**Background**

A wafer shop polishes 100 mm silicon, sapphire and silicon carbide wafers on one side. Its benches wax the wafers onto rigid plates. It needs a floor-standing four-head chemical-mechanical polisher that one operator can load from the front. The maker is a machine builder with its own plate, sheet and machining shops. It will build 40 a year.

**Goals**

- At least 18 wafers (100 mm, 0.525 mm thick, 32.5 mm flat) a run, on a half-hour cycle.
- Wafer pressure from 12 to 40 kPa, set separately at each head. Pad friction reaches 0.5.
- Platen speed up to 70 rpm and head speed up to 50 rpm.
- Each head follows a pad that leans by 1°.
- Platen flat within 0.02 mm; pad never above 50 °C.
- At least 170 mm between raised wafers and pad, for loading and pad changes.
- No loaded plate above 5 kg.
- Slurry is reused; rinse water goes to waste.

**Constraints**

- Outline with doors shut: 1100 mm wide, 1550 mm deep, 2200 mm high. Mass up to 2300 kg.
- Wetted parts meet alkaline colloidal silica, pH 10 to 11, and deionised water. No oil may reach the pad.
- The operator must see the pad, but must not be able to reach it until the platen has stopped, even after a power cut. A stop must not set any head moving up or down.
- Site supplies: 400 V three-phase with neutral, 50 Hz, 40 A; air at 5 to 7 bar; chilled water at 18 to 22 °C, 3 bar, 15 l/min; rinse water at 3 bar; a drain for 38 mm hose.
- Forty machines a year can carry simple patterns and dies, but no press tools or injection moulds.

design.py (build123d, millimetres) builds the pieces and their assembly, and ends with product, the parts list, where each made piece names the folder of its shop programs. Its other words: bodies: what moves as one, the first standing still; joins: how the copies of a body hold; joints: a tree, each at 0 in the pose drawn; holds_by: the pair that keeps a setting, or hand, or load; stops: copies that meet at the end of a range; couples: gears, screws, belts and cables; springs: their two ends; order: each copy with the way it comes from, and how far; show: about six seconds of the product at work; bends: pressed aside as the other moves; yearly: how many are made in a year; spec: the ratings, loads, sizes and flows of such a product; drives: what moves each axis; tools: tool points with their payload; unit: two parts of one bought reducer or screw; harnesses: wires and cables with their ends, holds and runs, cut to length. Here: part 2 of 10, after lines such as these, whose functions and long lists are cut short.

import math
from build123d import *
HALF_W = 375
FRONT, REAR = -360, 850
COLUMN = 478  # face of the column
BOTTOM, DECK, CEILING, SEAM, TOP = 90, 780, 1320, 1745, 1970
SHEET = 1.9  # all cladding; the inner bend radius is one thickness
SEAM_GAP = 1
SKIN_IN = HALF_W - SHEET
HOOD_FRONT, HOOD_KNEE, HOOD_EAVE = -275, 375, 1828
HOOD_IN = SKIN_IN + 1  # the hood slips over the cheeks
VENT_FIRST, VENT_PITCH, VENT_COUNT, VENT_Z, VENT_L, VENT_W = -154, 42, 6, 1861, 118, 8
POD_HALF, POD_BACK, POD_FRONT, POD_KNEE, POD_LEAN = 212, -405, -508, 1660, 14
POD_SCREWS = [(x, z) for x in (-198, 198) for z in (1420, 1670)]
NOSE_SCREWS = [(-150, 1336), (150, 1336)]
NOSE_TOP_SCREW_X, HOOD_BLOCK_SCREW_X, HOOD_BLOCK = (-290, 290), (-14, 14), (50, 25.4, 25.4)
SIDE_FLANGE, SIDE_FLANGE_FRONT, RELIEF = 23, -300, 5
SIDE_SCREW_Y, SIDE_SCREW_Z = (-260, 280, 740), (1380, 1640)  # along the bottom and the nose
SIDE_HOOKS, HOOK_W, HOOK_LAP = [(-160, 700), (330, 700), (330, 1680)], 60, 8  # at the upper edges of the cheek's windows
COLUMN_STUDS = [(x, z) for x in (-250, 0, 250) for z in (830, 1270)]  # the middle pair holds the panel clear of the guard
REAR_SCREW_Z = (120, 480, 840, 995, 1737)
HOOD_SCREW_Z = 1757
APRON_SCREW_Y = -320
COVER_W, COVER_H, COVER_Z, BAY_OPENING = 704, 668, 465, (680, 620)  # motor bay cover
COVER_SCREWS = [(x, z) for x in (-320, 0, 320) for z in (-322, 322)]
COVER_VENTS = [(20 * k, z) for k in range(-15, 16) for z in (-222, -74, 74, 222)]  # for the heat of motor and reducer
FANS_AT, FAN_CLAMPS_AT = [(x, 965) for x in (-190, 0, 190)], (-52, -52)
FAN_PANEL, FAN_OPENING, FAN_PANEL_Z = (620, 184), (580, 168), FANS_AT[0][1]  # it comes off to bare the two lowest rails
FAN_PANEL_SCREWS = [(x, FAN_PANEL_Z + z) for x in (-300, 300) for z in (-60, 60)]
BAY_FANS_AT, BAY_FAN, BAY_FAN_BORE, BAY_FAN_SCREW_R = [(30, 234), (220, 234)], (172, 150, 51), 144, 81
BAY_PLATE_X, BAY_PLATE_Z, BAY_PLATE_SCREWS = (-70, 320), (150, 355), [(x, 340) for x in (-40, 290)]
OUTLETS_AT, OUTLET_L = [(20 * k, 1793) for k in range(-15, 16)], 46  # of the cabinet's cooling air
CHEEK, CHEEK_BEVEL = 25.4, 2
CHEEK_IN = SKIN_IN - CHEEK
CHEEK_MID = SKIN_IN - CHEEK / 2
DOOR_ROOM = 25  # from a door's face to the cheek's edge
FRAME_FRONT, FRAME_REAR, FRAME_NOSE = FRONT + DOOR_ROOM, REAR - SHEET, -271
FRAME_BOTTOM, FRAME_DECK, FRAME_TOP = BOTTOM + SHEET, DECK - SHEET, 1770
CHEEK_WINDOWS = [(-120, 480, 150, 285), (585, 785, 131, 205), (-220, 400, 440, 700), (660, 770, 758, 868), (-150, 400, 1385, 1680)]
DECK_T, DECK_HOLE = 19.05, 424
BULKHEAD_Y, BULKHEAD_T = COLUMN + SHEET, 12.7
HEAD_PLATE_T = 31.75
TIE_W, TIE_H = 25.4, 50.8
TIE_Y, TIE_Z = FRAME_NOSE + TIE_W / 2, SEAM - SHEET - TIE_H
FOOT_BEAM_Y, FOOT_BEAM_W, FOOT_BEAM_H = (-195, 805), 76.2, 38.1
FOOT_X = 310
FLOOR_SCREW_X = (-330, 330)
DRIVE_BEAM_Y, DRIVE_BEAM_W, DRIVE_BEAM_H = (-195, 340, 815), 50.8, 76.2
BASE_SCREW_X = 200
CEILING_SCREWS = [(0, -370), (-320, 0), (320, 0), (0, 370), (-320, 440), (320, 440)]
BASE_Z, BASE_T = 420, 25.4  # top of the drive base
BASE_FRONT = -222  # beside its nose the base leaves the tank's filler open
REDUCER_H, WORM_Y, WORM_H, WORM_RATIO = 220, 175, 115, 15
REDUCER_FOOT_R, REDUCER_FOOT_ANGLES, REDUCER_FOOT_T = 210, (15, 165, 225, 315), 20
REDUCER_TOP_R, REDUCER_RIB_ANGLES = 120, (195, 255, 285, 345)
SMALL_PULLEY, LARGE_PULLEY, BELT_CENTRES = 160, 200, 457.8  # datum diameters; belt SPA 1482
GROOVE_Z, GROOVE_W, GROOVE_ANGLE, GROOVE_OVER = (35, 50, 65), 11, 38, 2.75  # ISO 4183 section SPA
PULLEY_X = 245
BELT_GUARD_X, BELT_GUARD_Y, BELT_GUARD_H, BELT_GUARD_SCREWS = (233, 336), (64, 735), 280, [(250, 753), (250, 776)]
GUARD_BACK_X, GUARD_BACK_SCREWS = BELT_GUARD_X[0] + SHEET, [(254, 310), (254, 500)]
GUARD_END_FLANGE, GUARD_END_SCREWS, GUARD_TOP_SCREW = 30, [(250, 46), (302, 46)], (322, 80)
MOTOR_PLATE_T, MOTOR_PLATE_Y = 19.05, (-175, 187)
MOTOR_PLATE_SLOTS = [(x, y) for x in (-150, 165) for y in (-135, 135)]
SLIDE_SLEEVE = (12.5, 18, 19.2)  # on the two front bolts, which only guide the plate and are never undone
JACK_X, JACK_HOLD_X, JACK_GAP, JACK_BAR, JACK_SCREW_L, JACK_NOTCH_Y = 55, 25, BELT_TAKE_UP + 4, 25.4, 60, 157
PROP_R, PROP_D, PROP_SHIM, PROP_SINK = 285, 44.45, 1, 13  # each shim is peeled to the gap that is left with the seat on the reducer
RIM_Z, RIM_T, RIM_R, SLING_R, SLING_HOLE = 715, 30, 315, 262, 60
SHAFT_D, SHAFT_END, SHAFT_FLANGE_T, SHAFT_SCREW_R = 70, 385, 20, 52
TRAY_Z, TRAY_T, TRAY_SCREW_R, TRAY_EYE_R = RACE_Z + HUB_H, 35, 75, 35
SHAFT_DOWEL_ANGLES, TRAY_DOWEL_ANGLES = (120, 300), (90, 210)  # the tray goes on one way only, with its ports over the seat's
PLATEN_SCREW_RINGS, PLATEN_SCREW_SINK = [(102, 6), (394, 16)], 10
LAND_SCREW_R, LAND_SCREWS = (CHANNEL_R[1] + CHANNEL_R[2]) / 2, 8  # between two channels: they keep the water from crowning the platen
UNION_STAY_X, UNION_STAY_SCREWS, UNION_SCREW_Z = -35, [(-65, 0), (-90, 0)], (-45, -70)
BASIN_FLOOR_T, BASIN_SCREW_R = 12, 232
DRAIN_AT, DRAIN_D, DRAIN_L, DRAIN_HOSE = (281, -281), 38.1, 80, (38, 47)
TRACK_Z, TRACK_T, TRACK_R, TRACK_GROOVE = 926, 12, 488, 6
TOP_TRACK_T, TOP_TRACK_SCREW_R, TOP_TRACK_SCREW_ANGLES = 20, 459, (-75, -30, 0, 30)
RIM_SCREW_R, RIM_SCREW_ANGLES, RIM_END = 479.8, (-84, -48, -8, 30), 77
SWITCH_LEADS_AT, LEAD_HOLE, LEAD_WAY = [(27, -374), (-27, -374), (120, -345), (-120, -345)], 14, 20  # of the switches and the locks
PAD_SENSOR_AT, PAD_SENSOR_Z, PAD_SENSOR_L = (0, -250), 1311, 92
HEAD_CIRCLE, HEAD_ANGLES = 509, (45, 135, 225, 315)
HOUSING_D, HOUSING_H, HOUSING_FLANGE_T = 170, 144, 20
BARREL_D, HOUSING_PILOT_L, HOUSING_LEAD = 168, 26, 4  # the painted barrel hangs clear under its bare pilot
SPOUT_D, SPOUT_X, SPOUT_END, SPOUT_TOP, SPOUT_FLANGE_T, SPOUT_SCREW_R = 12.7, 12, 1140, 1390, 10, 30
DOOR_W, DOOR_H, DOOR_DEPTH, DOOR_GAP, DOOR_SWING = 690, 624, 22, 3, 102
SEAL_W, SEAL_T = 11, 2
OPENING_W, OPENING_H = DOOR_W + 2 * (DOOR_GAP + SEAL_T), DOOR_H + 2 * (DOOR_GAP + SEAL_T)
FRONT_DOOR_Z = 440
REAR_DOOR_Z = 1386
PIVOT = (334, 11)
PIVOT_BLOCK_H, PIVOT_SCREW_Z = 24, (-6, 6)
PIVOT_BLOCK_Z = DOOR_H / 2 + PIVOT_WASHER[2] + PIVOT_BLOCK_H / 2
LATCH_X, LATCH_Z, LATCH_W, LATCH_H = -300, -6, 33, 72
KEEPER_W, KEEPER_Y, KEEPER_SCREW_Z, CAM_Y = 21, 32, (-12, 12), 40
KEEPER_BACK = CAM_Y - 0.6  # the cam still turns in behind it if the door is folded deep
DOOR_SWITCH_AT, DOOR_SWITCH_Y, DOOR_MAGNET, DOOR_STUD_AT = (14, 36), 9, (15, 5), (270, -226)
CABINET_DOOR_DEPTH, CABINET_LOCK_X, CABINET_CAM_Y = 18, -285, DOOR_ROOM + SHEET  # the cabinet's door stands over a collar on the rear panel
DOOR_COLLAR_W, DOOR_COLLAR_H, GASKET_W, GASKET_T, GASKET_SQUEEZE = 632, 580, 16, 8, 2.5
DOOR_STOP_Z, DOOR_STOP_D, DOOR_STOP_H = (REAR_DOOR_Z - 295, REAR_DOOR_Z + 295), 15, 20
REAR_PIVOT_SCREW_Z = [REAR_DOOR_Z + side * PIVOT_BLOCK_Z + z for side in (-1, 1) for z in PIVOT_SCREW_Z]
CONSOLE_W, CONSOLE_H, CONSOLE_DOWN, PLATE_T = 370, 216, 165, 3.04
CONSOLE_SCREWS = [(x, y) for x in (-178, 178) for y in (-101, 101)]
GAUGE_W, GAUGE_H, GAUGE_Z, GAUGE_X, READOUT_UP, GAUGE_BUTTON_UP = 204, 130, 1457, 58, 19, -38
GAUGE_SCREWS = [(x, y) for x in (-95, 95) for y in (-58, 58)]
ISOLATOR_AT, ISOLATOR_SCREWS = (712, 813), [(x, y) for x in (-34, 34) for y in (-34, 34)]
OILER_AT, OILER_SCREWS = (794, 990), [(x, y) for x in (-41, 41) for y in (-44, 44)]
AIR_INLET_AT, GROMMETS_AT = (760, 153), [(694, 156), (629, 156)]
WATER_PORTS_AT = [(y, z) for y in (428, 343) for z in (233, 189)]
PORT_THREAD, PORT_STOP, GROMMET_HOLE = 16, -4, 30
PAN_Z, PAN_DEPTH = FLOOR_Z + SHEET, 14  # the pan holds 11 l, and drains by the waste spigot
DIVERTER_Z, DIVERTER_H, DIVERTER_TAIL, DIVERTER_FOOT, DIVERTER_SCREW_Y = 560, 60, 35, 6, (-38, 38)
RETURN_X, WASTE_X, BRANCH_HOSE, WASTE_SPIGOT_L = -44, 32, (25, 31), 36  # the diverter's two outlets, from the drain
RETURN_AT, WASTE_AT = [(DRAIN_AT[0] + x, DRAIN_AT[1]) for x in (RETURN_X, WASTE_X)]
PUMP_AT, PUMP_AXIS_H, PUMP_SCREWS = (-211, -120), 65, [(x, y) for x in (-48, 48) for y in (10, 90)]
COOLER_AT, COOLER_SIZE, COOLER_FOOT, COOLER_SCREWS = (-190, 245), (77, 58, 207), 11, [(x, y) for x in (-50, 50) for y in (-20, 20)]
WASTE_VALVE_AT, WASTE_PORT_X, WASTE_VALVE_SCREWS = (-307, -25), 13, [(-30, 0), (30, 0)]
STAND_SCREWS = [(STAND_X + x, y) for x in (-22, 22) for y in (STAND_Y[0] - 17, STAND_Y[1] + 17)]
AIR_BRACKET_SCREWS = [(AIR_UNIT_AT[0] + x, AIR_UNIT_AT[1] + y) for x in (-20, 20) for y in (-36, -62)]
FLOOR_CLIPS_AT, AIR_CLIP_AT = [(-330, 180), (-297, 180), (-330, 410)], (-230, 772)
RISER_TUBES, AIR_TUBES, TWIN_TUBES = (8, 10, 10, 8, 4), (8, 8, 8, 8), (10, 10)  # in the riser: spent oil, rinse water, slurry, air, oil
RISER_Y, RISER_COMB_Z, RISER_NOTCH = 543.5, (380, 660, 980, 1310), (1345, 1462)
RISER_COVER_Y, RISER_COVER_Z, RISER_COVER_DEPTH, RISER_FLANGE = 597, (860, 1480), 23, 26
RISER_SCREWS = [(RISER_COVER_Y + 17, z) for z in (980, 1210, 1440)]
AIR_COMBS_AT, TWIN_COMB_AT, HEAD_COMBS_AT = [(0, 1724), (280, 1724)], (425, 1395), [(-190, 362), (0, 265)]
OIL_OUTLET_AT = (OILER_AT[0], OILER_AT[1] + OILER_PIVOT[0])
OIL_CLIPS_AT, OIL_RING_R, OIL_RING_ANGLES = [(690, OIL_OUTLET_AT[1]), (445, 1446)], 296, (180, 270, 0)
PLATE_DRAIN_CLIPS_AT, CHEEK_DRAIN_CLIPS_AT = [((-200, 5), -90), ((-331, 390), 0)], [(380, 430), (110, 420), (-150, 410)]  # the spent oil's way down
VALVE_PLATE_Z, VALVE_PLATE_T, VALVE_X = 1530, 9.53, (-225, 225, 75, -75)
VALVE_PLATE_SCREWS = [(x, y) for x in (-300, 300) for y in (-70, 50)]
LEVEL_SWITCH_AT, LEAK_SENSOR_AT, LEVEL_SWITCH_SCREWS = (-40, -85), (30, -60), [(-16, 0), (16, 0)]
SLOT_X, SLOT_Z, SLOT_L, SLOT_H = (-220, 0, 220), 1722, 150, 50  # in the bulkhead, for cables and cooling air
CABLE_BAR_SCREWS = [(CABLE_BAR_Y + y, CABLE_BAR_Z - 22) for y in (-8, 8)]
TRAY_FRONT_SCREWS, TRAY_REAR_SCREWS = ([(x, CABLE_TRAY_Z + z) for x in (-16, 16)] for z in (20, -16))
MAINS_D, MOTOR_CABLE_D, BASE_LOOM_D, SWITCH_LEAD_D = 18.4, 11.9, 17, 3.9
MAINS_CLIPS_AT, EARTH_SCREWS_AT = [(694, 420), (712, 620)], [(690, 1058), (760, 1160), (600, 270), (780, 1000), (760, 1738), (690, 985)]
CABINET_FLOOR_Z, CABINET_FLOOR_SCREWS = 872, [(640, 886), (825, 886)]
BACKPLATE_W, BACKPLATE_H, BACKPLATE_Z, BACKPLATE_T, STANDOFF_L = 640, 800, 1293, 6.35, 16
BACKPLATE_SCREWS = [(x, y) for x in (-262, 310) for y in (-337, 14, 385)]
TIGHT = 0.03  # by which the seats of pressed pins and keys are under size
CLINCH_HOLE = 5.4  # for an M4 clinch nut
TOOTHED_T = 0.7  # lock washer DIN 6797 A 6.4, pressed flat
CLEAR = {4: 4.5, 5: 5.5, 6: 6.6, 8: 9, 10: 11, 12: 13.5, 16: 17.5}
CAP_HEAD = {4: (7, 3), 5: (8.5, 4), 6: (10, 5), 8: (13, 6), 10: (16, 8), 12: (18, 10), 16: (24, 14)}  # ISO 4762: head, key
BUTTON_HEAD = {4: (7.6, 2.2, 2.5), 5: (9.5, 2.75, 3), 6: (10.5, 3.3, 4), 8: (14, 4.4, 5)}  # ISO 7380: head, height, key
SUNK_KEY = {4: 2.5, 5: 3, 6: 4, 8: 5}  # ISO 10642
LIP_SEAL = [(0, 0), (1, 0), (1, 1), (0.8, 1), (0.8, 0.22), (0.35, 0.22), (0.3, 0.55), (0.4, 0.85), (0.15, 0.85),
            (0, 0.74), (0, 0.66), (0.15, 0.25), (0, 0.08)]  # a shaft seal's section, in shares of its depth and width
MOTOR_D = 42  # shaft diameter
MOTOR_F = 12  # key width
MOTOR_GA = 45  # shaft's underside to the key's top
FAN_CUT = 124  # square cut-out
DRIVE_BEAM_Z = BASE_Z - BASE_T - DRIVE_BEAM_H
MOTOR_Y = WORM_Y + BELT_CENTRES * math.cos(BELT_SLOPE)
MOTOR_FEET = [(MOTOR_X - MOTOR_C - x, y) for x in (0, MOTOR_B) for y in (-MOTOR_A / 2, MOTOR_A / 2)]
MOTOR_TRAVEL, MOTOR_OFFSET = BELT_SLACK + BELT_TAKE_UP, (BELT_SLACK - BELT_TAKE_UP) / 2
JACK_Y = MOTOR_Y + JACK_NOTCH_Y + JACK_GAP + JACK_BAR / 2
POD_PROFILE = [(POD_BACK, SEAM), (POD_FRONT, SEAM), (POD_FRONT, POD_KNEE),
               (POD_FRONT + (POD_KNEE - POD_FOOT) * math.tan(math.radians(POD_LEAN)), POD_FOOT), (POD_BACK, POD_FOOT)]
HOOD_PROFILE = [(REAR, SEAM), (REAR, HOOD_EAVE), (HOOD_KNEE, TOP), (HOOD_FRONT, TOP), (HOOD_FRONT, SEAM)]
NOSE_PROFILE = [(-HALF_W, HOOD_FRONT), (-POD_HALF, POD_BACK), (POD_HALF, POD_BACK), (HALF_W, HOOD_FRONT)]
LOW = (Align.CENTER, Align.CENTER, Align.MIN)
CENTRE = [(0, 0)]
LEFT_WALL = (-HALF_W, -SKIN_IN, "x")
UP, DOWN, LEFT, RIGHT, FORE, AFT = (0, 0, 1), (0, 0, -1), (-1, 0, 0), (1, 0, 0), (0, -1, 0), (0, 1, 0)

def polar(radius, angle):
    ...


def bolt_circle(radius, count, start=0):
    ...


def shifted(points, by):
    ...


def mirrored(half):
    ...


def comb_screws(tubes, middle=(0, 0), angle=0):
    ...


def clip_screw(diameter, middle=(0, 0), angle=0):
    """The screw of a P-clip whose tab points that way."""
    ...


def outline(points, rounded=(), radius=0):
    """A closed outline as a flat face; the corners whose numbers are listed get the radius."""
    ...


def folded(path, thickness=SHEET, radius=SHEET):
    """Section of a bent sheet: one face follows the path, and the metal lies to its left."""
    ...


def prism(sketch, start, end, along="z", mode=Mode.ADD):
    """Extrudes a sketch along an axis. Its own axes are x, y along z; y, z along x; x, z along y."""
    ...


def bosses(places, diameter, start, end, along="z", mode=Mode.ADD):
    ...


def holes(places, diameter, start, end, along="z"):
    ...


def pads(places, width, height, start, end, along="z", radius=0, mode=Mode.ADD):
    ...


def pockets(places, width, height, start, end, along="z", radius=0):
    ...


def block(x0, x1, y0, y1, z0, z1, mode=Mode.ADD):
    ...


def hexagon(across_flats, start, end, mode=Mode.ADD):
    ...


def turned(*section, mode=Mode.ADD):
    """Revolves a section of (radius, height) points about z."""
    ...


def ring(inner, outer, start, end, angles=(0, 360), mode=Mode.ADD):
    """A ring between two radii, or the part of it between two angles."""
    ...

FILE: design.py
# ======== Standard parts ========

def make_cap_screw(size, length):
    head, key = CAP_HEAD[size]
    with BuildPart() as screw:
        turned((0, -length), (size / 2 - 0.5, -length), (size / 2, 0.5 - length), (size / 2, 0), (head / 2, 0),
               (head / 2, 0.9 * size), (head / 2 - 0.1 * size, size), (0, size))
        hexagon(key, 0.45 * size, size, Mode.SUBTRACT)
    return screw.part


def make_button_screw(size, length):
    head, height, key = BUTTON_HEAD[size]
    with BuildPart() as screw:
        with BuildSketch(Plane.XZ):
            with BuildLine():
                Polyline((0.6 * key, height), (0, height), (0, -length), (size / 2, -length), (size / 2, 0), (head / 2, 0), (head / 2, 0.15 * height))
                RadiusArc((0.6 * key, height), (head / 2, 0.15 * height), 0.6 * head)
            make_face()
        revolve(axis=Axis.Z)
        hexagon(key, 0.4 * height, height, Mode.SUBTRACT)
    return screw.part


def make_sunk_screw(size, length):
    with BuildPart() as screw:
        turned((0, -length), (size / 2, -length), (size / 2, -0.62 * size), (1.12 * size, 0), (0, 0))
        hexagon(SUNK_KEY[size], -0.44 * size, 0, Mode.SUBTRACT)
    return screw.part


def make_set_screw(size, length):
    with BuildPart() as screw:
        bosses(CENTRE, size, -length, 0)
        hexagon(size // 2, -4.7, 0, Mode.SUBTRACT)
    return screw.part


def make_hex_bolt(size, length, across_flats, height):
    with BuildPart() as bolt:
        hexagon(across_flats, 0, height)
        bosses(CENTRE, size, -length, 0)
    return bolt.part


def make_stud(size, length):
    with BuildPart() as stud:
        bosses(CENTRE, size, -length, 0)
    return stud.part


def make_nut(size, across_flats, height):
    with BuildPart() as nut:
        hexagon(across_flats, 0, height)
        holes(CENTRE, size, 0, height)
    return nut.part


def make_lock_nut(size, outside, height):
    with BuildPart() as nut:
        ring(size / 2, outside / 2, 0, height)
        with PolarLocations(outside / 2, 4):
            Box(0.07 * outside, 0.1 * outside, height, align=LOW, mode=Mode.SUBTRACT)
    return nut.part


def make_plain_ring(bore, outside, width):
    """Washers, spacers, hoses and the inner rings of ball bearings."""
    with BuildPart() as part:
        ring(bore / 2, outside / 2, 0, width)
    return part.part


def make_bearing_inner(bore, outside, width):
    return make_plain_ring(bore, bore + 0.32 * (outside - bore), width)


def make_bearing_outer(bore, outside, width):
    shield, land = bore / 2 + 0.16 * (outside - bore) + 0.1, outside / 2 - 0.16 * (outside - bore)
    with BuildPart() as outer:
        ring(land, outside / 2, 0, width)
        chamfer(outer.edges().filter_by(GeomType.CIRCLE).group_by(SortBy.RADIUS)[-1], 1)
        ring(shield, land, 0.3, width - 0.3)
    return outer.part


def make_lip_seal(bore, outside, width):
    """DIN 3760 AS: its back and dust lip lie on z = 0, and the sealing lip points up to the lubricant."""
    with BuildPart() as seal:
        turned(*[((bore + across * (outside - bore)) / 2, along * width) for across, along in LIP_SEAL])
    return seal.part


def make_round(diameter, length):
    """Dowel pins, disc magnets and the polishing pad."""
    with BuildPart() as part:
        Cylinder(diameter / 2, length, align=LOW)
    return part.part


def make_o_ring(bore, cord):
    with BuildPart() as seal:
        Torus((bore + cord) / 2, cord / 2)
    return seal.part


def make_key(width, height, length):
    """DIN 6885 A: it lies along z and rises along x from its keyway's floor."""
    with BuildPart() as key:
        pads(CENTRE, width, length, 0, height, "x", width / 2)
        chamfer(key.faces().filter_by(Axis.X).edges(), 0.6)
    return key.part


def make_clinch_nut():
    """It stands on a sheet's back at z = 0; its knurled shank is pressed into the hole."""
    with BuildPart() as nut:
        ring(2, 3.95, 0, 2)
        ring(2, (CLINCH_HOLE + TIGHT) / 2, -1.4, 0)
    return nut.part


def make_toothed_washer():
    with BuildPart() as washer:
        ring(3.2, 5.5, 0, TOOTHED_T)
        with PolarLocations(5.5, 8):
            Box(2.6, 1.4, TOOTHED_T, align=LOW, mode=Mode.SUBTRACT)
    return washer.part


def make_weld_stud(length, flange):
    with BuildPart() as stud:
        turned((0, 0), (flange / 2, 0), (flange / 2, 1), (3, 1), (3, length), (0, length))
    return stud.part


# ======== Frame: a stress-relieved weldment ========

def cheek_line_screws():
    """Of the combs, clips and cover that hold the tubes and the mains lead."""
    return [*[screw for z in RISER_COMB_Z for screw in comb_screws(RISER_TUBES, (RISER_Y, z))], *comb_screws(TWIN_TUBES, TWIN_COMB_AT, 90),
            *[screw for at in AIR_COMBS_AT for screw in comb_screws(AIR_TUBES, at, 90)], *[clip_screw(4, at, 90) for at in OIL_CLIPS_AT],
            *[clip_screw(8, at, -90) for at in CHEEK_DRAIN_CLIPS_AT], *[clip_screw(MAINS_D, at) for at in MAINS_CLIPS_AT], *RISER_SCREWS]


def make_cheek():
    """C-shaped side plate; both sides have all the holes."""
    half, ledge = CHEEK / 2, FRAME_NOSE + TIE_W + 7
    with BuildPart() as cheek:
        prism(outline([(FRAME_FRONT, FRAME_BOTTOM), (FRAME_REAR, FRAME_BOTTOM), (FRAME_REAR, FRAME_TOP), (ledge, FRAME_TOP), (ledge, TIE_Z), (FRAME_NOSE, TIE_Z),
                       (FRAME_NOSE, CEILING), (BULKHEAD_Y, CEILING), (BULKHEAD_Y, FRAME_DECK), (FRAME_FRONT, FRAME_DECK)], (4,), 6), -half, half, "x")
        for side in (-1, 1):  # bevels that clear the bends of the side panels' flanges
            for edge, inward, along in ((FRAME_BOTTOM, 1, "y"), (FRAME_NOSE, 1, "z"), (FRAME_REAR, -1, "z")):
                bevel = outline([(side * half, edge), (side * (half - CHEEK_BEVEL), edge), (side * half, edge + inward * CHEEK_BEVEL)])
                prism(bevel, CEILING if edge == FRAME_NOSE else FRAME_FRONT, FRAME_TOP, along, Mode.SUBTRACT)
        holes([(BULKHEAD_Y, CEILING), (BULKHEAD_Y, FRAME_DECK)], 16, -half, half, "x")  # reliefs in the throat's corners
        for y0, y1, z0, z1 in CHEEK_WINDOWS:
            pockets([((y0 + y1) / 2, (z0 + z1) / 2)], y1 - y0, z1 - z0, -half, half, "x", 20)
        holes([*shifted(OILER_SCREWS, OILER_AT), *EARTH_SCREWS_AT], 6, -half, half, "x")
        holes([OIL_OUTLET_AT], 36, -half, half, "x")
        holes([*CABINET_FLOOR_SCREWS, *CABLE_BAR_SCREWS, *shifted(diverter_screws(), (DRAIN_AT[1], DIVERTER_Z)), *cheek_line_screws()], 5, -half, half, "x")
        holes([(FRONT + KEEPER_Y, FRONT_DOOR_Z + LATCH_Z + z) for z in KEEPER_SCREW_Z], 4, -half, half, "x")
        holes([(0, FRONT_DOOR_Z + side * PIVOT_BLOCK_Z + z) for side in (-1, 1) for z in PIVOT_SCREW_Z], 4, FRAME_FRONT, FRAME_FRONT + 18, "y")
        holes([(0, z) for z in REAR_PIVOT_SCREW_Z], 4, FRAME_REAR - 14, FRAME_REAR, "y")
        holes([(0, z) for z in DOOR_STOP_Z], 8, FRAME_REAR - 20, FRAME_REAR, "y")
        holes([(0, z) for z in (*REAR_SCREW_Z, HOOD_SCREW_Z)], 5, FRAME_REAR - 14, FRAME_REAR, "y")
        holes([(0, z) for z in SIDE_SCREW_Z], 5, FRAME_NOSE, FRAME_NOSE + 14, "y")
        holes([(0, y) for y in (APRON_SCREW_Y, *SIDE_SCREW_Y)], 5, FRAME_BOTTOM, FRAME_BOTTOM + 14)
        holes([(0, TIE_Y)], 10, TIE_Z - 26, TIE_Z)
        holes([(0, -100), (0, 620)], 16, FRAME_TOP - 32, FRAME_TOP)  # for lifting eyes
    return cheek.part


def make_foot_beam():
    with BuildPart() as beam:
        Box(2 * CHEEK_IN, FOOT_BEAM_W, FOOT_BEAM_H, align=LOW)
        holes([(-FOOT_X, 0), (FOOT_X, 0)], 20, 0, FOOT_BEAM_H)
        holes([(x, 0) for x in FLOOR_SCREW_X], 5, FOOT_BEAM_H - 14, FOOT_BEAM_H)
    return beam.part


def make_drive_beam():
    with BuildPart() as beam:
        Box(2 * CHEEK_IN, DRIVE_BEAM_W, DRIVE_BEAM_H, align=LOW)
        holes([(-BASE_SCREW_X, 0), (BASE_SCREW_X, 0)], 12, DRIVE_BEAM_H - 26, DRIVE_BEAM_H)
        holes(shifted(BAY_PLATE_SCREWS, (0, -DRIVE_BEAM_Z)), 5, DRIVE_BEAM_W / 2 - 14, DRIVE_BEAM_W / 2, "y")
    return beam.part


def make_deck_plate():
    with BuildPart() as plate:
        block(-CHEEK_IN, CHEEK_IN, FRAME_FRONT, BULKHEAD_Y, 0, DECK_T)
        holes(CENTRE, DECK_HOLE, 0, DECK_T)
        holes([DRAIN_AT], 50, 0, DECK_T)
        holes(bolt_circle(BASIN_SCREW_R, 6), 8, 0, DECK_T)
    return plate.part


def make_bulkhead():
    with BuildPart() as plate:
        block(-CHEEK_IN, CHEEK_IN, 0, BULKHEAD_T, FRAME_DECK - DECK_T, FRAME_TOP)
        pockets([(x, SLOT_Z) for x in SLOT_X], SLOT_L, SLOT_H, 0, BULKHEAD_T, "y", SLOT_H / 2)
        holes(TRAY_REAR_SCREWS, 5, 0, BULKHEAD_T, "y")
        pockets([(-CHEEK_IN, sum(RISER_NOTCH) / 2)], 2 * RISER_COVER_DEPTH, RISER_NOTCH[1] - RISER_NOTCH[0], 0, BULKHEAD_T, "y", 8)
        holes(COLUMN_STUDS, CLEAR[8], 0, BULKHEAD_T, "y")
        holes([(-x, BACKPLATE_Z + y) for x, y in BACKPLATE_SCREWS], 8, 0, BULKHEAD_T, "y")
        holes(shifted(VALVE_PLATE_SCREWS, (0, VALVE_PLATE_Z)), 6, 0, BULKHEAD_T, "y")
    return plate.part


def make_head_plate():
    nose = POD_BACK + SHEET
    with BuildPart() as plate:
        prism(outline([(-205, nose), (205, nose), (CHEEK_IN, -290), (CHEEK_IN, BULKHEAD_Y), (-CHEEK_IN, BULKHEAD_Y), (-CHEEK_IN, -290)]), 0, HEAD_PLATE_T)
        for angle in HEAD_ANGLES:
            head = polar(-HEAD_CIRCLE / 2, angle)
            holes([head], HOUSING_D, 0, HEAD_PLATE_T)
            holes(shifted(housing_screws(angle), head), 12, 0, HEAD_PLATE_T)
        holes(CENTRE, 46, 0, HEAD_PLATE_T)
        holes([PAD_SENSOR_AT, *SWITCH_LEADS_AT], LEAD_WAY, 0, HEAD_PLATE_T)
        holes(bolt_circle(SPOUT_SCREW_R, 2, 90), 6, HEAD_PLATE_T - 14, HEAD_PLATE_T)
        holes([*comb_screws(TWIN_TUBES, HEAD_COMBS_AT[0], 90), *comb_screws(TWIN_TUBES, HEAD_COMBS_AT[1])], 5, HEAD_PLATE_T - 14, HEAD_PLATE_T)
        holes([clip_screw(4, polar(OIL_RING_R, angle), angle + 180) for angle in OIL_RING_ANGLES], 5, HEAD_PLATE_T - 14, HEAD_PLATE_T)
        holes([clip_screw(8, *clip) for clip in PLATE_DRAIN_CLIPS_AT], 5, HEAD_PLATE_T - 14, HEAD_PLATE_T)
        holes(CEILING_SCREWS, 5, 0, 14)
        holes(shifted(NOSE_SCREWS, (0, -CEILING)), 5, nose, nose + 14, "y")
    return plate.part


def make_tie_bar():
    """Bolted across the cheeks' noses; it comes off to let the front heads out."""
    with BuildPart() as bar:
        Box(2 * SKIN_IN - 4, TIE_W, TIE_H, align=LOW)
        holes([(-CHEEK_MID, 0), (CHEEK_MID, 0)], CLEAR[10], 0, TIE_H)
        holes([(x, 0) for x in NOSE_TOP_SCREW_X + HOOD_BLOCK_SCREW_X], 5, TIE_H - 14, TIE_H)
        holes(shifted(TRAY_FRONT_SCREWS, (0, -TIE_Z)), 5, TIE_W / 2 - 14, TIE_W / 2, "y")
    return bar.part


def make_hood_block():
    """Stands on the tie bar and takes the hood's front screw."""
    length, width, height = HOOD_BLOCK
    front = HOOD_FRONT + SHEET - TIE_Y
    with BuildPart() as post:
        block(-length / 2, length / 2, front, front + width, 0, height)
        holes([(x, 0) for x in HOOD_BLOCK_SCREW_X], CLEAR[5], 0, height)
        holes([(0, HOOD_SCREW_Z - SEAM)], 5, front, front + 14, "y")
    return post.part


def make_levelling_foot():
    with BuildPart() as foot:
        turned((0, 0), (42, 0), (42, 7), (36, 12), (14, 17), (10, 17), (10, 126), (0, 126))
        hexagon(22, 17, 30)
    return foot.part


def floor_clip_screws():
    return [*[clip_screw(10, at) for at in FLOOR_CLIPS_AT], clip_screw(8, AIR_CLIP_AT, -90)]


def pan_nuts():
    return [*shifted(PUMP_SCREWS, PUMP_AT), *shifted(WASTE_VALVE_SCREWS, WASTE_VALVE_AT), *shifted(LEVEL_SWITCH_SCREWS, LEVEL_SWITCH_AT),
            *shifted(LEVEL_SWITCH_SCREWS, LEAK_SENSOR_AT), *shifted(COOLER_SCREWS, COOLER_AT), *STAND_SCREWS, *AIR_BRACKET_SCREWS, *floor_clip_screws()]


def make_floor_pan():  # a drip tray: its corners are welded shut and its screws are set in sealant
    rear, front, side, lip, bend = FRAME_REAR - 4, FRAME_FRONT + 5, CHEEK_IN - 1, SHEET + PAN_DEPTH, 2 * SHEET
    with BuildPart() as pan:
        prism(folded([(front, lip), (front, 0), (rear, 0), (rear, lip)]), bend - side, side - bend, "x")
        prism(folded([(-side, lip), (-side, 0), (side, 0), (side, lip)]), front + bend, rear - bend, "y")
        holes([(x, y) for x in FLOOR_SCREW_X for y in FOOT_BEAM_Y], CLEAR[5], 0, SHEET)
        holes(pan_nuts(), CLINCH_HOLE, 0, SHEET)
        holes([WASTE_AT], DRAIN_D, 0, SHEET)
    return pan.part


def make_waste_spigot():
    """For the site's 38 mm drain hose."""
    with BuildPart() as spigot:
        ring(DRAIN_D / 2 - 1.5, DRAIN_D / 2, -WASTE_SPIGOT_L, 0)
    return spigot.part


# ======== Cladding ========

def side_sheet():
    """What the two side panels share, drawn on the left: outline, flanges and the window behind the gauge plate."""
    top, nose, bend, lip = SEAM - SEAM_GAP, FRAME_NOSE - SHEET, 2 * SHEET, SIDE_FLANGE - HALF_W
    prism(outline([(FRONT, BOTTOM), (SIDE_FLANGE_FRONT - 3, BOTTOM), (SIDE_FLANGE_FRONT - 3, BOTTOM + RELIEF), (REAR - RELIEF, BOTTOM + RELIEF),
                   (REAR - RELIEF, top), (nose + RELIEF, top), (nose + RELIEF, CEILING), (COLUMN, CEILING), (COLUMN, DECK), (FRONT, DECK)],
                  (0, 9), bend), *LEFT_WALL)
    prism(folded([(-HALF_W, BOTTOM + RELIEF), (-HALF_W, BOTTOM), (lip, BOTTOM)]), SIDE_FLANGE_FRONT, REAR - RELIEF, "y")
    prism(folded([(lip, REAR), (-HALF_W, REAR), (-HALF_W, REAR - RELIEF)]), BOTTOM + RELIEF, top)
    prism(folded([(-HALF_W, nose + RELIEF), (-HALF_W, nose), (lip, nose)]), CEILING, top)
    holes([(-CHEEK_MID, y) for y in SIDE_SCREW_Y], 6, BOTTOM, FRAME_BOTTOM)
    holes([(-CHEEK_MID, z) for z in REAR_SCREW_Z], 6, FRAME_REAR, REAR, "y")
    holes([(-CHEEK_MID, z) for z in SIDE_SCREW_Z], 6, nose, FRAME_NOSE, "y")
    pockets([(0, GAUGE_Z - 6)], 170, 106, *LEFT_WALL, 5)
    holes(shifted(GAUGE_SCREWS, (0, GAUGE_Z)), CLINCH_HOLE, *LEFT_WALL)


def cabinet_door_holes(start, end):
    """Its pivot blocks and stops are screwed to the left cheek's edge, through the panels."""
    holes([(-CHEEK_MID, z) for z in REAR_PIVOT_SCREW_Z], CLEAR[5], start, end, "y")
    holes([(-CHEEK_MID, z) for z in DOOR_STOP_Z], CLEAR[8], start, end, "y")


def make_left_panel():
    with BuildPart() as panel:
        side_sheet()
        holes(shifted(OILER_SCREWS, OILER_AT), CLEAR[6], *LEFT_WALL)
        holes([OIL_OUTLET_AT, ISOLATOR_AT], 14, *LEFT_WALL)  # oil line, switch spindle
        holes(shifted(ISOLATOR_SCREWS, ISOLATOR_AT), CLEAR[4], *LEFT_WALL)
        holes([AIR_INLET_AT, *WATER_PORTS_AT], PORT_THREAD + 0.5, *LEFT_WALL)
        holes(GROMMETS_AT, GROMMET_HOLE, *LEFT_WALL)
        cabinet_door_holes(FRAME_REAR, REAR)
    return panel.part


def make_right_panel():
    with BuildPart() as panel:
        side_sheet()
    return mirror(panel.part, Plane.YZ)


def make_panel_hook():  # spot-welded behind a side panel, it catches over a window's edge
    reach = CHEEK + 0.8
    with BuildPart() as hook:
        prism(folded([(reach, HOOK_LAP), (reach, -2), (0, -2), (0, -36)]), -HOOK_W / 2, HOOK_W / 2, "y")
    return hook.part


def make_apron():
    """Deck cover and door surround in one folded sheet."""
    with BuildPart() as apron:
        prism(folded([(BULKHEAD_Y, DECK), (FRONT, DECK), (FRONT, BOTTOM), (APRON_SCREW_Y + 15, BOTTOM)]), -SKIN_IN, SKIN_IN, "x")
        pockets([(0, FRONT_DOOR_Z)], OPENING_W, OPENING_H, FRONT, FRONT + SHEET, "y")
        holes(CENTRE, DECK_HOLE, FRAME_DECK, DECK)
        holes([DRAIN_AT], 42, FRAME_DECK, DECK)
        holes(shifted([PIVOT], (0, FRONT)), CLEAR[6], BOTTOM, DECK)  # for the door's pins
        holes(bolt_circle(BASIN_SCREW_R, 6), CLEAR[8], FRAME_DECK, DECK)
        holes([(x, APRON_SCREW_Y) for x in (-CHEEK_MID, CHEEK_MID)], CLEAR[5], BOTTOM, FRAME_BOTTOM)
    return apron.part


def make_column_panel():
    with BuildPart() as panel:
        block(-SKIN_IN, SKIN_IN, 0, SHEET, 0, CEILING - SHEET - DECK)
    return panel.part


def both_hands(radius, angles):
    right = [polar(radius, angle) for angle in angles]
    return right + [(-x, y) for x, y in right]


def rim_screws():
    return both_hands(RIM_SCREW_R, RIM_SCREW_ANGLES)


def track_screws():
    return both_hands(TOP_TRACK_SCREW_R, TOP_TRACK_SCREW_ANGLES)


def make_ceiling():
    """Closes the overhang from below and roofs the guard."""
    with BuildPart() as ceiling:
        bosses(CENTRE, 2 * TRACK_R, 0, SHEET)
        block(-SKIN_IN, SKIN_IN, 0, BULKHEAD_Y, 0, SHEET)
        block(-SKIN_IN, SKIN_IN, BULKHEAD_Y, TRACK_R + 1, 0, SHEET, Mode.SUBTRACT)
        holes(bolt_circle(HEAD_CIRCLE / 2, 4, HEAD_ANGLES[0]), BARREL_D + 2, 0, SHEET)
        holes([(-SPOUT_X, 0), (SPOUT_X, 0)], 14, 0, SHEET)
        holes([PAD_SENSOR_AT], PORT_THREAD + 0.5, 0, SHEET)
        holes(SWITCH_LEADS_AT, LEAD_HOLE, 0, SHEET)
        holes(CEILING_SCREWS, CLEAR[5], 0, SHEET)
        holes([*track_screws(), *rim_screws()], CLEAR[4], 0, SHEET)
    return ceiling.part


def make_nose_panel():
    with BuildPart() as nose:
        prism(folded(NOSE_PROFILE), CEILING, SEAM - SHEET)
        pockets([(0, 1540)], 340, 280, POD_BACK, POD_BACK + SHEET, "y", 20)  # wiring to the pod
        holes(POD_SCREWS, CLEAR[4], POD_BACK, POD_BACK + SHEET, "y")
        holes(NOSE_SCREWS, CLEAR[5], POD_BACK, POD_BACK + SHEET, "y")
    return nose.part


def make_nose_top():
    tab = CHEEK_IN - 10
    with BuildPart() as top:
        prism(outline([*NOSE_PROFILE, (tab, HOOD_FRONT), (tab, FRAME_NOSE + TIE_W), (-tab, FRAME_NOSE + TIE_W), (-tab, HOOD_FRONT)]), 0, SHEET)
        holes([(x, TIE_Y) for x in NOSE_TOP_SCREW_X + HOOD_BLOCK_SCREW_X], CLEAR[5], 0, SHEET)
    return top.part


def console_plane():
    """The middle of the control plate's seat on the pod's leaning face: x to the right, y up the slope."""
    sin, cos = math.sin(math.radians(POD_LEAN)), math.cos(math.radians(POD_LEAN))
    return Plane((0, POD_FRONT + CONSOLE_DOWN * sin, POD_KNEE - CONSOLE_DOWN * cos), RIGHT, (0, -cos, -sin))


def make_pod_shell():
    with BuildPart() as shell:
        prism(folded(POD_PROFILE), SHEET - POD_HALF, POD_HALF - SHEET, "x")
        with BuildSketch(console_plane()):
            RectangleRounded(CONSOLE_W - 26, CONSOLE_H - 30, 8)
            with Locations(*CONSOLE_SCREWS):
                Circle(CLINCH_HOLE / 2)
        extrude(amount=-2 * SHEET, mode=Mode.SUBTRACT)
    return shell.part


def make_left_pod_cheek():
    low, high = 1365, SEAM - 8  # the flange that the pod is bolted by
    with BuildPart() as cheek:
        prism(outline(POD_PROFILE, (1, 2, 3), 2 * SHEET), -POD_HALF, SHEET - POD_HALF, "x")
        block(-POD_HALF, 0, POD_BACK - 5, POD_BACK, low - 2, high + 2, Mode.SUBTRACT)  # bend reliefs
        prism(folded([(26 - POD_HALF, POD_BACK), (-POD_HALF, POD_BACK), (-POD_HALF, POD_BACK - 5)]), low, high)
        holes([place for place in POD_SCREWS if place[0] < 0], CLINCH_HOLE, POD_BACK - SHEET, POD_BACK, "y")
    return cheek.part


def make_right_pod_cheek():
    return mirror(make_left_pod_cheek(), Plane.YZ)


def make_hood_shell():
    with BuildPart() as shell:
        prism(folded(HOOD_PROFILE), -HOOD_IN, HOOD_IN, "x")
        holes([(x, HOOD_SCREW_Z) for x in (-CHEEK_MID, CHEEK_MID)], CLEAR[5], FRAME_REAR, REAR, "y")
        pockets(OUTLETS_AT, VENT_W, OUTLET_L, FRAME_REAR, REAR, "y", VENT_W / 2)
        holes([(0, HOOD_SCREW_Z)], CLEAR[5], HOOD_FRONT, HOOD_FRONT + SHEET, "y")  # behind the pod
    return shell.part


def make_hood_side():
    with BuildPart() as side:
        prism(outline(HOOD_PROFILE, (1, 2, 3), 2 * SHEET), 0, SHEET, "x")
        pockets([(VENT_FIRST + k * VENT_PITCH, VENT_Z) for k in range(VENT_COUNT)], VENT_W, VENT_L, 0, SHEET, "x", VENT_W / 2)
    return side.part


def make_rear_panel():
    with BuildPart() as panel:
        block(SHEET - SKIN_IN, SKIN_IN - SHEET, 0, SHEET, BOTTOM, SEAM - SEAM_GAP)
        pockets([(0, REAR_DOOR_Z)], DOOR_COLLAR_W - 2 * SHEET, DOOR_COLLAR_H - 2 * SHEET, 0, SHEET, "y", SHEET)
        cabinet_door_holes(0, SHEET)
        holes([(CHEEK_IN - DOOR_SWITCH_AT[0], REAR_DOOR_Z + LATCH_Z + DOOR_SWITCH_AT[1])], 8.3, 0, SHEET, "y")  # interlock switch
        pockets([(0, COVER_Z)], *BAY_OPENING, 0, SHEET, "y", 10)
        pockets([(0, FAN_PANEL_Z)], *FAN_OPENING, 0, SHEET, "y", 10)
        holes(shifted(COVER_SCREWS, (0, COVER_Z)) + FAN_PANEL_SCREWS, CLINCH_HOLE, 0, SHEET, "y")
        holes([(x, z) for x in (-CHEEK_MID, CHEEK_MID) for z in REAR_SCREW_Z], CLEAR[5], 0, SHEET, "y")
    return panel.part


def make_fan_panel():
    with BuildPart() as panel:
        pads([(0, FAN_PANEL_Z)], *FAN_PANEL, 0, SHEET, "y", 8)
        pockets(FANS_AT, FAN_CUT, FAN_CUT, 0, SHEET, "y")
        holes(FAN_PANEL_SCREWS, CLEAR[4], 0, SHEET, "y")
    return panel.part


def bay_fan_screws():
    return [screw for at in BAY_FANS_AT for screw in shifted(bolt_circle(BAY_FAN_SCREW_R, 2), at)]


def make_bay_fan_plate():  # it hangs on the rear drive beam, behind the motor cover's lowest slots
    with BuildPart() as plate:
        block(*BAY_PLATE_X, 0, SHEET, *BAY_PLATE_Z)
        fillet(plate.edges().filter_by(Axis.Y), 6)
        holes(BAY_FANS_AT, BAY_FAN_BORE, 0, SHEET, "y")
        holes(bay_fan_screws(), CLEAR[4], 0, SHEET, "y")
        holes(BAY_PLATE_SCREWS, CLEAR[5], 0, SHEET, "y")
    return plate.part


def make_motor_cover():
    with BuildPart() as cover:
        pads(CENTRE, COVER_W, COVER_H, 0, SHEET, "y", 8)
        pockets(COVER_VENTS, VENT_W, VENT_L, 0, SHEET, "y", VENT_W / 2)
        holes(COVER_SCREWS, CLEAR[4], 0, SHEET, "y")
    return cover.part


# ======== Doors ========

def door_pan(depth, latch_x):
    x, z, bend = DOOR_W / 2, DOOR_H / 2, 2 * SHEET
    prism(folded([(-x, depth), (-x, 0), (x, 0), (x, depth)]), bend - z, z - bend)
    prism(folded([(depth, z), (0, z), (0, -z), (depth, -z)]), bend - x, x - bend, "x")
    holes([PIVOT], 6.2, -z, z)
    pockets([(latch_x, LATCH_Z)], LATCH_W - 5, LATCH_H - 6, 0, SHEET, "y")


def make_door():
    with BuildPart() as door:
        door_pan(DOOR_DEPTH, LATCH_X)
    return door.part


def make_cabinet_door():
    with BuildPart() as door:
        door_pan(CABINET_DOOR_DEPTH, CABINET_LOCK_X)
    return door.part


def make_door_collar():  # two halves, welded tight round the cabinet's opening: they lead water past it, and their edge squeezes the gasket
    x, z = DOOR_COLLAR_W / 2, DOOR_COLLAR_H / 2
    with BuildPart() as collar:
        prism(folded([(x, 0), (x, z), (-x, z), (-x, 0)]), SHEET + GASKET_T - GASKET_SQUEEZE, DOOR_ROOM, "y")
    return collar.part

def make_cabinet_gasket():
    width, height = DOOR_COLLAR_W - SHEET, DOOR_COLLAR_H - SHEET
    with BuildPart() as gasket:
        pads(CENTRE, width + GASKET_W, height + GASKET_W, SHEET, SHEET + GASKET_T, "y", GASKET_W / 2)
        pockets(CENTRE, width - GASKET_W, height - GASKET_W, SHEET, SHEET + GASKET_T, "y")
    return gasket.part


def make_door_stop():
    with BuildPart() as post:
        bosses(CENTRE, DOOR_STOP_D, 0, DOOR_STOP_H)
        bosses(CENTRE, 8, -16, 0)
        hexagon(6, DOOR_STOP_H - 5, DOOR_STOP_H, Mode.SUBTRACT)
    return post.part


def make_door_seal():
    """Raised angle-section rubber surround of a door's opening; it covers the cut edge, and the shut door doesn't squeeze it."""
    clear_w, clear_h = DOOR_W + 2 * DOOR_GAP, DOOR_H + 2 * DOOR_GAP
    with BuildPart() as seal:
        pads(CENTRE, clear_w + 2 * SEAL_W, clear_h + 2 * SEAL_W, -SEAL_T, 0, "y", 4)
        pads(CENTRE, OPENING_W, OPENING_H, 0, SHEET + 1, "y")
        pockets(CENTRE, clear_w, clear_h, -SEAL_T, SHEET + 1, "y")
    return seal.part


def make_pivot_block():
    half = PIVOT_BLOCK_H / 2
    screws = [(CHEEK_MID, z) for z in PIVOT_SCREW_Z]
    with BuildPart() as pivot:
        block(PIVOT[0] - 10, CHEEK_MID + 6, 4, DOOR_ROOM, -half, half)
        holes([PIVOT], 6 - TIGHT, -half, half)
        holes(screws, CLEAR[4], 4, DOOR_ROOM, "y")
        holes(screws, 8, 4, 9, "y")
    return pivot.part


def make_door_keeper():  # the door shuts against its front and the latch's cam turns in behind it
    with BuildPart() as keeper:
        block(0, KEEPER_W, DOOR_DEPTH, KEEPER_BACK, -20, DOOR_SWITCH_AT[1] + 10)
        holes([DOOR_SWITCH_AT], 8, DOOR_DEPTH, KEEPER_BACK, "y")  # M8 x 1 for the interlock switch
        holes([(KEEPER_Y, z) for z in KEEPER_SCREW_Z], CLEAR[4], 0, KEEPER_W, "x")
        holes([(KEEPER_Y, z) for z in KEEPER_SCREW_Z], 8, 12, KEEPER_W, "x")
    return keeper.part


def make_latch_body(grip):
    with BuildPart() as body:
        pads(CENTRE, LATCH_W, LATCH_H, -4, 0, "y", 3)
        pads(CENTRE, LATCH_W - 5.6, LATCH_H - 6.2, 0, SHEET + 2, "y")
        pads(CENTRE, 14, LATCH_H - 5, SHEET, SHEET + 2, "y")  # spring catches
        bosses(CENTRE, 13, 0, grip - 0.1, "y")
        holes(CENTRE, 24, -4, 1, "y")
        holes(CENTRE, 8.1, 1, grip, "y")
    return body.part


def make_latch_cam():
    with BuildPart() as cam:
        bosses(CENTRE, 23.6, -2, 0.9, "y")
        pads(CENTRE, 5, 22, -8, -2, "y", 2)
        bosses(CENTRE, 8, 0.9, CAM_Y, "y")
        pads([(-15.5, 0)], 44, 13, CAM_Y, CAM_Y + 3, "y", 6.5)
    return cam.part


def make_lock_cam():  # only a double-bit key turns it; its bevelled tongue draws the door onto the collar
    with BuildPart() as cam:
        pads([(-15.5, 0)], 44, 13, CABINET_CAM_Y, CABINET_CAM_Y + 5, "y", 6.5)
        land = cam.faces().sort_by(Axis.Y)[0]
        chamfer(land.edges(), 4.5, GASKET_SQUEEZE + 1, reference=land)
        bosses(CENTRE, 8, 0.9, CABINET_CAM_Y + 5, "y")
        bosses(CENTRE, 23.6, -8, 0.9, "y")
        holes(CENTRE, 14, -8, -2, "y")
        bosses(CENTRE, 5, -7.5, -2, "y")
        pads(CENTRE, 2, 9, -6, -2, "y")
    return cam.part


# ======== Platen drive ========

def reducer_feet():
    return [polar(REDUCER_FOOT_R, angle) for angle in REDUCER_FOOT_ANGLES]


def base_screws():
    return [(x, y) for y in DRIVE_BEAM_Y for x in (-BASE_SCREW_X, BASE_SCREW_X)]


def dry_screws():
    """Of the platen, outside its two O-rings."""
    return [place for radius, count in PLATEN_SCREW_RINGS for place in bolt_circle(radius, count)]


def land_screws():
    """Of the platen, between its O-rings; each has a seal under its head."""
    return bolt_circle(LAND_SCREW_R, LAND_SCREWS, 180 / LAND_SCREWS)


def platen_screws():
    return dry_screws() + land_screws()


def shaft_dowels():
    return [polar(SHAFT_SCREW_R, angle) for angle in SHAFT_DOWEL_ANGLES]


def tray_dowels():
    return [polar(TRAY_SCREW_R, angle) for angle in TRAY_DOWEL_ANGLES]


def make_drive_base():
    with BuildPart() as base:
        prism(outline(mirrored([(45, -RIM_R), (100, BASE_FRONT), (260, BASE_FRONT), (RIM_R, -170), (RIM_R, 60), (265, 110), (265, 840)])), 0, BASE_T)
        holes(CENTRE, 100, 0, BASE_T)
        holes([*base_screws(), *bolt_circle(PROP_R, 4)], CLEAR[12], 0, BASE_T)
        holes(bolt_circle(PROP_R, 4), 20, 0, PROP_SINK)  # the underside is smooth, so that the drive skids in over the beams
        holes(reducer_feet(), 16, 0, BASE_T)
        holes(shifted(MOTOR_PLATE_SLOTS, (0, MOTOR_Y)), 12, 0, BASE_T)
        holes([(-JACK_HOLD_X, JACK_Y), (JACK_HOLD_X, JACK_Y)], 10, 0, BASE_T)
        holes(UNION_STAY_SCREWS, 6, 0, 16)
        holes(GUARD_END_SCREWS + GUARD_BACK_SCREWS + BELT_GUARD_SCREWS, 5, BASE_T - 14, BASE_T)
        pockets([(0, MOTOR_Y)], 220, 220, 0, BASE_T, radius=30)  # also takes a sling
    return base.part


def make_motor_plate():
    with BuildPart() as plate:
        block(-175, 190, *MOTOR_PLATE_Y, 0, MOTOR_PLATE_T)
        holes(MOTOR_FEET, 12, 0, MOTOR_PLATE_T)
        for x, y in MOTOR_PLATE_SLOTS:
            width = 14 if y > 0 else SLIDE_SLEEVE[1] + 0.5
            pockets([(x, y + MOTOR_OFFSET)], width, width + MOTOR_TRAVEL, 0, MOTOR_PLATE_T, radius=width / 2)
        pockets([(0, JACK_NOTCH_Y + 40)], 2 * JACK_X + 60, 80, 0, MOTOR_PLATE_T, radius=10)
        holes([(x, MOTOR_PLATE_T / 2) for x in (-JACK_X, JACK_X)], 10, JACK_NOTCH_Y - 34, JACK_NOTCH_Y, "y")
    return plate.part


def make_jack_block():
    """Its two screws draw the motor plate back; they are turned through the motor bay's opening."""
    with BuildPart() as jack:
        Box(2 * JACK_X + 30, JACK_BAR, JACK_BAR, align=LOW)
        holes([(-JACK_HOLD_X, 0), (JACK_HOLD_X, 0)], CLEAR[10], 0, JACK_BAR)
        holes([(x, MOTOR_PLATE_T / 2) for x in (-JACK_X, JACK_X)], CLEAR[10], -JACK_BAR / 2, JACK_BAR / 2, "y")
    return jack.part


def make_reducer_case():
    with BuildPart() as case:
        turned((55, 0), (235, 0), (235, REDUCER_FOOT_T), (175, REDUCER_FOOT_T), (175, 185), (150, 205), (150, REDUCER_H),
               (100, REDUCER_H), (100, REDUCER_H + 4), (50.1, REDUCER_H + 4), (50.1, 5))
        pads([(WORM_Y, WORM_H)], 140, 140, -170, 170, "x", 45)
        bosses([(WORM_Y, WORM_H)], 125, -185, 185, "x")  # bearing caps
        bosses([(WORM_Y, WORM_H)], 85, 185, 226, "x")  # neck of the input bearing
        for angle in REDUCER_RIB_ANGLES:
            extrude(Rot(0, 0, angle) * (Plane.XZ * outline([(170, REDUCER_FOOT_T), (228, REDUCER_FOOT_T), (170, 180)])), amount=6, both=True)
        pads([(WORM_Y, WORM_H + z) for z in (-24, -8, 8, 24)], 156, 5, -150, 150, "x")  # cooling fins
        bosses([(0, WORM_H)], 36, -184, -170, "y")  # oil level glass, toward the front door
        bosses([(0, 36)], 22, -186, -170, "y")  # drain plug
        bosses([(-120, WORM_Y)], 24, WORM_H, WORM_H + 92)  # filler and breather
        holes([(WORM_Y, WORM_H)], 50.2, -160, 226, "x")
        ring(50, WORM_Y - 24, WORM_H - 20.1, WORM_H + 20.1, mode=Mode.SUBTRACT)
        holes(reducer_feet(), CLEAR[16], 0, REDUCER_FOOT_T)
        holes(bolt_circle(REDUCER_TOP_R, 6), 12, REDUCER_H - 24, REDUCER_H)
    return case.part


def make_reducer_output():
    with BuildPart() as output:
        ring(SHAFT_D / 2, 50, 5, REDUCER_H + 4)
        ring(50, WORM_Y - 25.5, WORM_H - 20, WORM_H + 20)  # worm wheel
        block(0, SHAFT_D / 2 + 4.9, -10, 10, 5, REDUCER_H + 4, Mode.SUBTRACT)
    return output.part


def make_reducer_worm():
    with BuildPart() as worm:
        bosses(CENTRE, 50, -159.9, PULLEY_X, "x")
        bosses(CENTRE, MOTOR_D, PULLEY_X, PULLEY_X + 82, "x")
        block(PULLEY_X + 5, PULLEY_X + 75, -MOTOR_F / 2, MOTOR_F / 2, 0, MOTOR_GA - MOTOR_D / 2)  # key
    return worm.part


def make_pulley(datum):
    radius, slope = datum / 2, math.tan(math.radians(GROOVE_ANGLE / 2))
    mouth, root = GROOVE_W / 2 + GROOVE_OVER * slope, GROOVE_W / 2 - 11 * slope
    with BuildPart() as pulley:
        turned((MOTOR_D / 2, 0), (40, 0), (40, 25), (radius + GROOVE_OVER, 25), (radius + GROOVE_OVER, 75), (radius - 20, 75),
               (radius - 22, 50), (42, 50), (40, 75), (MOTOR_D / 2, 75))
        for z in GROOVE_Z:
            turned((radius + GROOVE_OVER, z - mouth), (radius + GROOVE_OVER, z + mouth), (radius - 11, z + root), (radius - 11, z - root), mode=Mode.SUBTRACT)
        block(-MOTOR_F / 2, MOTOR_F / 2, 0, MOTOR_GA - MOTOR_D / 2 + 0.3, 0, 75, Mode.SUBTRACT)
        holes([(0, 13)], 8, 0, 40, "y")
    return pulley.part


def make_belt():
    """One of a matched set of three, which pass singly between the pulleys and the cheek; the large pulley's axis is z."""
    large, small, slope = LARGE_PULLEY / 2, SMALL_PULLEY / 2, math.tan(math.radians(GROOVE_ANGLE / 2))
    lean = math.asin((large - small) / BELT_CENTRES)
    sin, cos = math.sin(lean), math.cos(lean)
    first, second = (large * sin, large * cos), (BELT_CENTRES + small * sin, small * cos)
    with BuildPart() as belt:
        with BuildLine() as datum_line:
            Line(first, second)
            ThreePointArc(second, (BELT_CENTRES + small, 0), (second[0], -second[1]))
            Line((second[0], -second[1]), (first[0], -first[1]))
            ThreePointArc((first[0], -first[1]), (-large, 0), first)
        with BuildSketch(Plane((*first, 0), (sin, cos, 0), (cos, -sin, 0))):
            Polygon(*[(r, side * (GROOVE_W / 2 + r * slope)) for r, side in ((GROOVE_OVER, -1), (GROOVE_OVER, 1), (-7, 1), (-7, -1))], align=None)
        sweep(path=datum_line.wire())
    return belt.part


def make_belt_guard():
    """With its side it draws out backward, through the motor bay's opening."""
    front, rear = BELT_GUARD_Y
    with BuildPart() as guard:
        prism(folded([(front - SHEET, BELT_GUARD_H), (rear, BELT_GUARD_H), (rear, 0), (rear + 55, 0)]), *BELT_GUARD_X, "x")
        holes(BELT_GUARD_SCREWS, CLEAR[5], 0, SHEET)
        pockets([GUARD_TOP_SCREW], 5, 9, BELT_GUARD_H, BELT_GUARD_H + SHEET, radius=2.5)
    return guard.part


def make_belt_guard_side():
    front, rear = BELT_GUARD_Y
    with BuildPart() as side:
        corners = [(front - SHEET, 0), (front - SHEET, BELT_GUARD_H), (rear, BELT_GUARD_H), (rear, 0)]
        prism(outline(corners, (2,), SHEET), BELT_GUARD_X[1] - SHEET, BELT_GUARD_X[1], "x")
    return side.part


def make_belt_guard_end():
    """Closes the guard in front, and carries its top."""
    front, lip = BELT_GUARD_Y[0], BELT_GUARD_H - SHEET
    with BuildPart() as sheet:
        section = folded([(front - GUARD_END_FLANGE, 0), (front, 0), (front, lip), (front + GUARD_END_FLANGE, lip)])
        prism(section, GUARD_BACK_X + 1, BELT_GUARD_X[1] - SHEET - 1, "x")
        holes(GUARD_END_SCREWS, CLEAR[5], 0, SHEET)
        holes([GUARD_TOP_SCREW], CLINCH_HOLE, lip, BELT_GUARD_H)
    return sheet.part
